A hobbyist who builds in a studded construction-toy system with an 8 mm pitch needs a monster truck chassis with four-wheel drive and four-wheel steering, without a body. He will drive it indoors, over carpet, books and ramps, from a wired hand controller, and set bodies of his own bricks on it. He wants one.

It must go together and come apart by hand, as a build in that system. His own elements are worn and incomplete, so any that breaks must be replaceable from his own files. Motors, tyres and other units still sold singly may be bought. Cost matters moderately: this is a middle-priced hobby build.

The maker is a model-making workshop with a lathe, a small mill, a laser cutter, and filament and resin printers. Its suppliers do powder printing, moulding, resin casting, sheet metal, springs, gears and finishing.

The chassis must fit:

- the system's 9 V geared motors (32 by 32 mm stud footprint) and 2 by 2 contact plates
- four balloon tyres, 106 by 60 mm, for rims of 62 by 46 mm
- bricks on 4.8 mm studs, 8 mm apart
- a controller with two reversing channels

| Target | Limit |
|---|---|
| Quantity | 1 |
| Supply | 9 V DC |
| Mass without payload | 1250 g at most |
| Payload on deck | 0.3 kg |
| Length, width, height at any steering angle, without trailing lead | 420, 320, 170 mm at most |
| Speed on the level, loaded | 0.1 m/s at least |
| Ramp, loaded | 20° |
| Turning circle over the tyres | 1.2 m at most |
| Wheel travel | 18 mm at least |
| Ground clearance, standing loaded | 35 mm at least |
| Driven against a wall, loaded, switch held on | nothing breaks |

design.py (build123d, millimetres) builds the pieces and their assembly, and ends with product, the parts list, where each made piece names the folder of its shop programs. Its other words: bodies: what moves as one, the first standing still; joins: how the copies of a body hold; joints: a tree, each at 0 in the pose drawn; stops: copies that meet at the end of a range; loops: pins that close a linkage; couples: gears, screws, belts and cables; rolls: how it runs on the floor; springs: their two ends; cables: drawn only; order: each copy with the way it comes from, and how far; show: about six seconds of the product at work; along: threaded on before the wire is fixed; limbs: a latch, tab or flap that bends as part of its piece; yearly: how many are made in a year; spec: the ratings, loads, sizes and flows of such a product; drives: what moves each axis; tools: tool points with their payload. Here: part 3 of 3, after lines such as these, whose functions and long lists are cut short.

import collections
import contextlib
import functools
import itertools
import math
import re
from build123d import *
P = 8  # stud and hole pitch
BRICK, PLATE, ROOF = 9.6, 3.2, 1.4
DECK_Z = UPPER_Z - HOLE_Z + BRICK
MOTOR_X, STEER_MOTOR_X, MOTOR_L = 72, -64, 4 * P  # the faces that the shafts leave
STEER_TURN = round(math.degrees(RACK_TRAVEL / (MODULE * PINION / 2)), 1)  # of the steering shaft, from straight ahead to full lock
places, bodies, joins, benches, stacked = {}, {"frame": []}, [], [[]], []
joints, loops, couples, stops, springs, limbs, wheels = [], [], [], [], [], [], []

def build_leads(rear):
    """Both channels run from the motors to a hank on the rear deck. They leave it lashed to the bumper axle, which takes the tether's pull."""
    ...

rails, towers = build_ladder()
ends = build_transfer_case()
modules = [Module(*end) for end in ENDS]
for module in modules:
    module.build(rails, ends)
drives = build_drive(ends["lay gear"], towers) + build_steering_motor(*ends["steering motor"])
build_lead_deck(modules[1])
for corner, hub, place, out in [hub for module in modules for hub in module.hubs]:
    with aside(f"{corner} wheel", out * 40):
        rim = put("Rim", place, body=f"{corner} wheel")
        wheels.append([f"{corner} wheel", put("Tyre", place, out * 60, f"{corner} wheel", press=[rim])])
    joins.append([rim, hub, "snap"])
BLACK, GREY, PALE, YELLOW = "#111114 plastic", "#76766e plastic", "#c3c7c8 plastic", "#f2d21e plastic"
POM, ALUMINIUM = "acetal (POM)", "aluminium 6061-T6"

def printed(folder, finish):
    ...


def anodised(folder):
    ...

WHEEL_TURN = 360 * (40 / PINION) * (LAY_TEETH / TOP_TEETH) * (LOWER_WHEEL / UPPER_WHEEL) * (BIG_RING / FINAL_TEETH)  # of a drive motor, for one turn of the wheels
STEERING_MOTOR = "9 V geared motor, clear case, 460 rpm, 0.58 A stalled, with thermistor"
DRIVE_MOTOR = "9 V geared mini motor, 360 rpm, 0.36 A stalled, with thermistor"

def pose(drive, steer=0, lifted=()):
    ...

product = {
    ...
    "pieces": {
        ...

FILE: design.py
        "Gear 40": printed("gear_40", PALE),
        "Half bush": printed("half_bush", PALE),
        "Black half bush": printed("half_bush", BLACK),
        "Holed brick 2": printed("holed_brick_2", BLACK),
        "Grey holed brick 2": printed("holed_brick_2", GREY),
        "Holed brick 8": printed("holed_brick_8", BLACK),
        "Holed brick 16": printed("holed_brick_16", BLACK),
        "Hub": printed("hub", PALE),
        "Hub carrier": printed("hub_carrier", YELLOW),
        "L beam": printed("l_beam", BLACK),
        "Long cross block": printed("long_cross_block", BLACK),
        "Long diamond pin": printed("long_diamond_pin", BLACK),
        "Long pin": printed("long_pin", BLACK),
        "Outer joint": printed("outer_joint", PALE),
        "Pin": printed("pin", BLACK),
        "Pivot bracket": printed("pivot_bracket", BLACK),
        "Planet gear": printed("planet_gear", PALE),
        "Grey plate 1x4": printed("plate_1x4", GREY),
        "Plate 1x4": printed("plate_1x4", BLACK),
        "Plate 1x8": printed("plate_1x8", BLACK),
        "Plate 1x12": printed("plate_1x12", BLACK),
        "Plate 2x2": printed("plate_2x2", BLACK),
        "Plate 2x8": printed("plate_2x8", BLACK),
        "Plate 4x10": printed("plate_4x10", BLACK),
        "Plate 4x12": printed("plate_4x12", BLACK),
        "Propshaft yoke": printed("propshaft_yoke", PALE),
        "Rack": printed("rack", PALE),
        "Relieved bush": printed("relieved_bush", PALE),
        "Rim": printed("rim", "#b4b9be plastic"),
        "Strut beam": printed("strut_beam", BLACK),
        "Strut body": printed("strut_body", PALE),
        "Strut pin": printed("strut_pin", BLACK),
        "Strut rod": printed("strut_rod", BLACK),
        "Stud axle": printed("stud_axle", PALE),
        "Thin beam 3": printed("thin_beam_3", BLACK),
        "Thin beam 5": printed("thin_beam_5", BLACK),
        "Thin beam 6": printed("thin_beam_6", BLACK),
        "Tie beam": printed("tie_beam", BLACK),
        "Track rod": printed("track_rod", GREY),
        "Twin holed brick 2": printed("twin_holed_brick_2", BLACK),
        "Pale twin holed brick 2": printed("twin_holed_brick_2", PALE),
        "Wishbone": printed("wishbone", GREY),
        "Yoke": printed("yoke", PALE),
        "Drive axle 2": anodised("drive_axle_2"),
        "Drive axle 3": anodised("drive_axle_3"),
        "Axle 4": anodised("axle_4"),
        "Drive axle 5": anodised("drive_axle_5"),
        "Drive axle 6": anodised("drive_axle_6"),
        "Drive axle 7": anodised("drive_axle_7"),
        "Drive axle 8": anodised("drive_axle_8"),
        "Axle 11": anodised("axle_11"),
        "Input bevel gear": anodised("input_bevel_gear"),
        "Spring": {"folder": "spring", "material": "stainless steel 304", "finish": "stainless steel 304"},
        "Tyre": {"bought": "Technic Power Puller tyre 106 x 60, hollow, for a 62 x 46 rim", "finish": "#3a3a3c rubber", "material": "TPE", "grams": 95},  # its mass is an estimate
        "Clutch gear": {"bought": "slip clutch gear, 24 teeth of module 1, for a cross axle, slips at 0.05 N m", "finish": "white plastic", "material": POM, "grams": 2},
        "Chain": {"bought": "acetal link chain for module 1 gears, 130 mm long", "finish": BLACK, "material": POM, "grams": 2},
        "Drive motor": {"bought": DRIVE_MOTOR, "finish": PALE, "grams": 40},
        "Drive motor shaft": {"bought": DRIVE_MOTOR, "finish": BLACK, "grams": 2},
        "Steering motor base": {"bought": STEERING_MOTOR, "finish": GREY, "grams": 5},
        "Steering motor cover": {"bought": STEERING_MOTOR, "finish": "clear", "grams": 6},
        "Steering motor can": {"bought": STEERING_MOTOR, "finish": "zinc steel", "grams": 26},
        "Steering motor gearbox": {"bought": STEERING_MOTOR, "finish": "white plastic", "grams": 2},
        "Steering motor output": {"bought": STEERING_MOTOR, "finish": "white plastic", "grams": 1},
        "Lead plug": {"bought": "9 V two-pole contact plate 2 x 2, one at each end of a motor lead", "finish": BLACK, "grams": 2},
        "Supply lead plug": {"bought": "9 V DC supply lead from the hand controller, with its 2 x 2 plug", "finish": BLACK, "grams": 12},
    },
    "bodies": bodies,
    "joins": joins,
    "joints": joints,
    "loops": loops,
    "couples": couples,
    "stops": stops,
    "springs": springs,
    "limbs": limbs,
    "drives": drives,
    "rolls": {"along": [-1, 0, 0], "wheels": wheels, "driven_by": "rear left wheel"},
    "tools": [{"on": "Plate 4x12-1", "at": [STEER_MOTOR_X - MOTOR_L / 2, -3 * P, DECK_Z + PLATE], "payload_kg": 0.3}],  # a body or a battery box
    # Supply: one 9 V rail from six AA cells in the wired hand controller, which is left out and has a resettable fuse; 1.3 A with all motors stalled.
    # Drive channel: a centre-off reversing switch and a twin lead to the lowest of three stacked plugs; from each of the other two a twin lead to a motor's plug,
    # so both motors are in parallel. The top plug is turned half round, so that they turn the same way; 0.72 A stalled.
    # Steering channel: a second such switch, and a twin lead to the plug on the motor; 0.58 A stalled.
    # The steering is reduced 3 to 1 behind the motor's own gearing, whose drag holds a lock; the two clutch gears slip at the racks' stops, at 25 N on the racks.
    # Letting go of the switches cuts all drives. Each motor has its own thermistor; there is no board, brake or sensor.
    "cables": build_leads(modules[1]),
    "order": benches[0],
    "show": [
        {"move": pose(WHEEL_TURN / 2), "seconds": 1.1, "steady": True},
        {"move": pose(0), "seconds": 1.1, "steady": True},
        {"move": pose(0, STEER_TURN - 3), "seconds": 0.8},
        {"move": pose(0, 3 - STEER_TURN), "seconds": 1.6},
        {"move": pose(0, 0, ("front left", "rear right")), "seconds": 0.8},
        {"move": pose(0, 0, ("front right", "rear left")), "seconds": 0.6},
        {"move": pose(0), "seconds": 0.4},
    ],
    "spec": {"grams": 1250, "volts": 9},
}
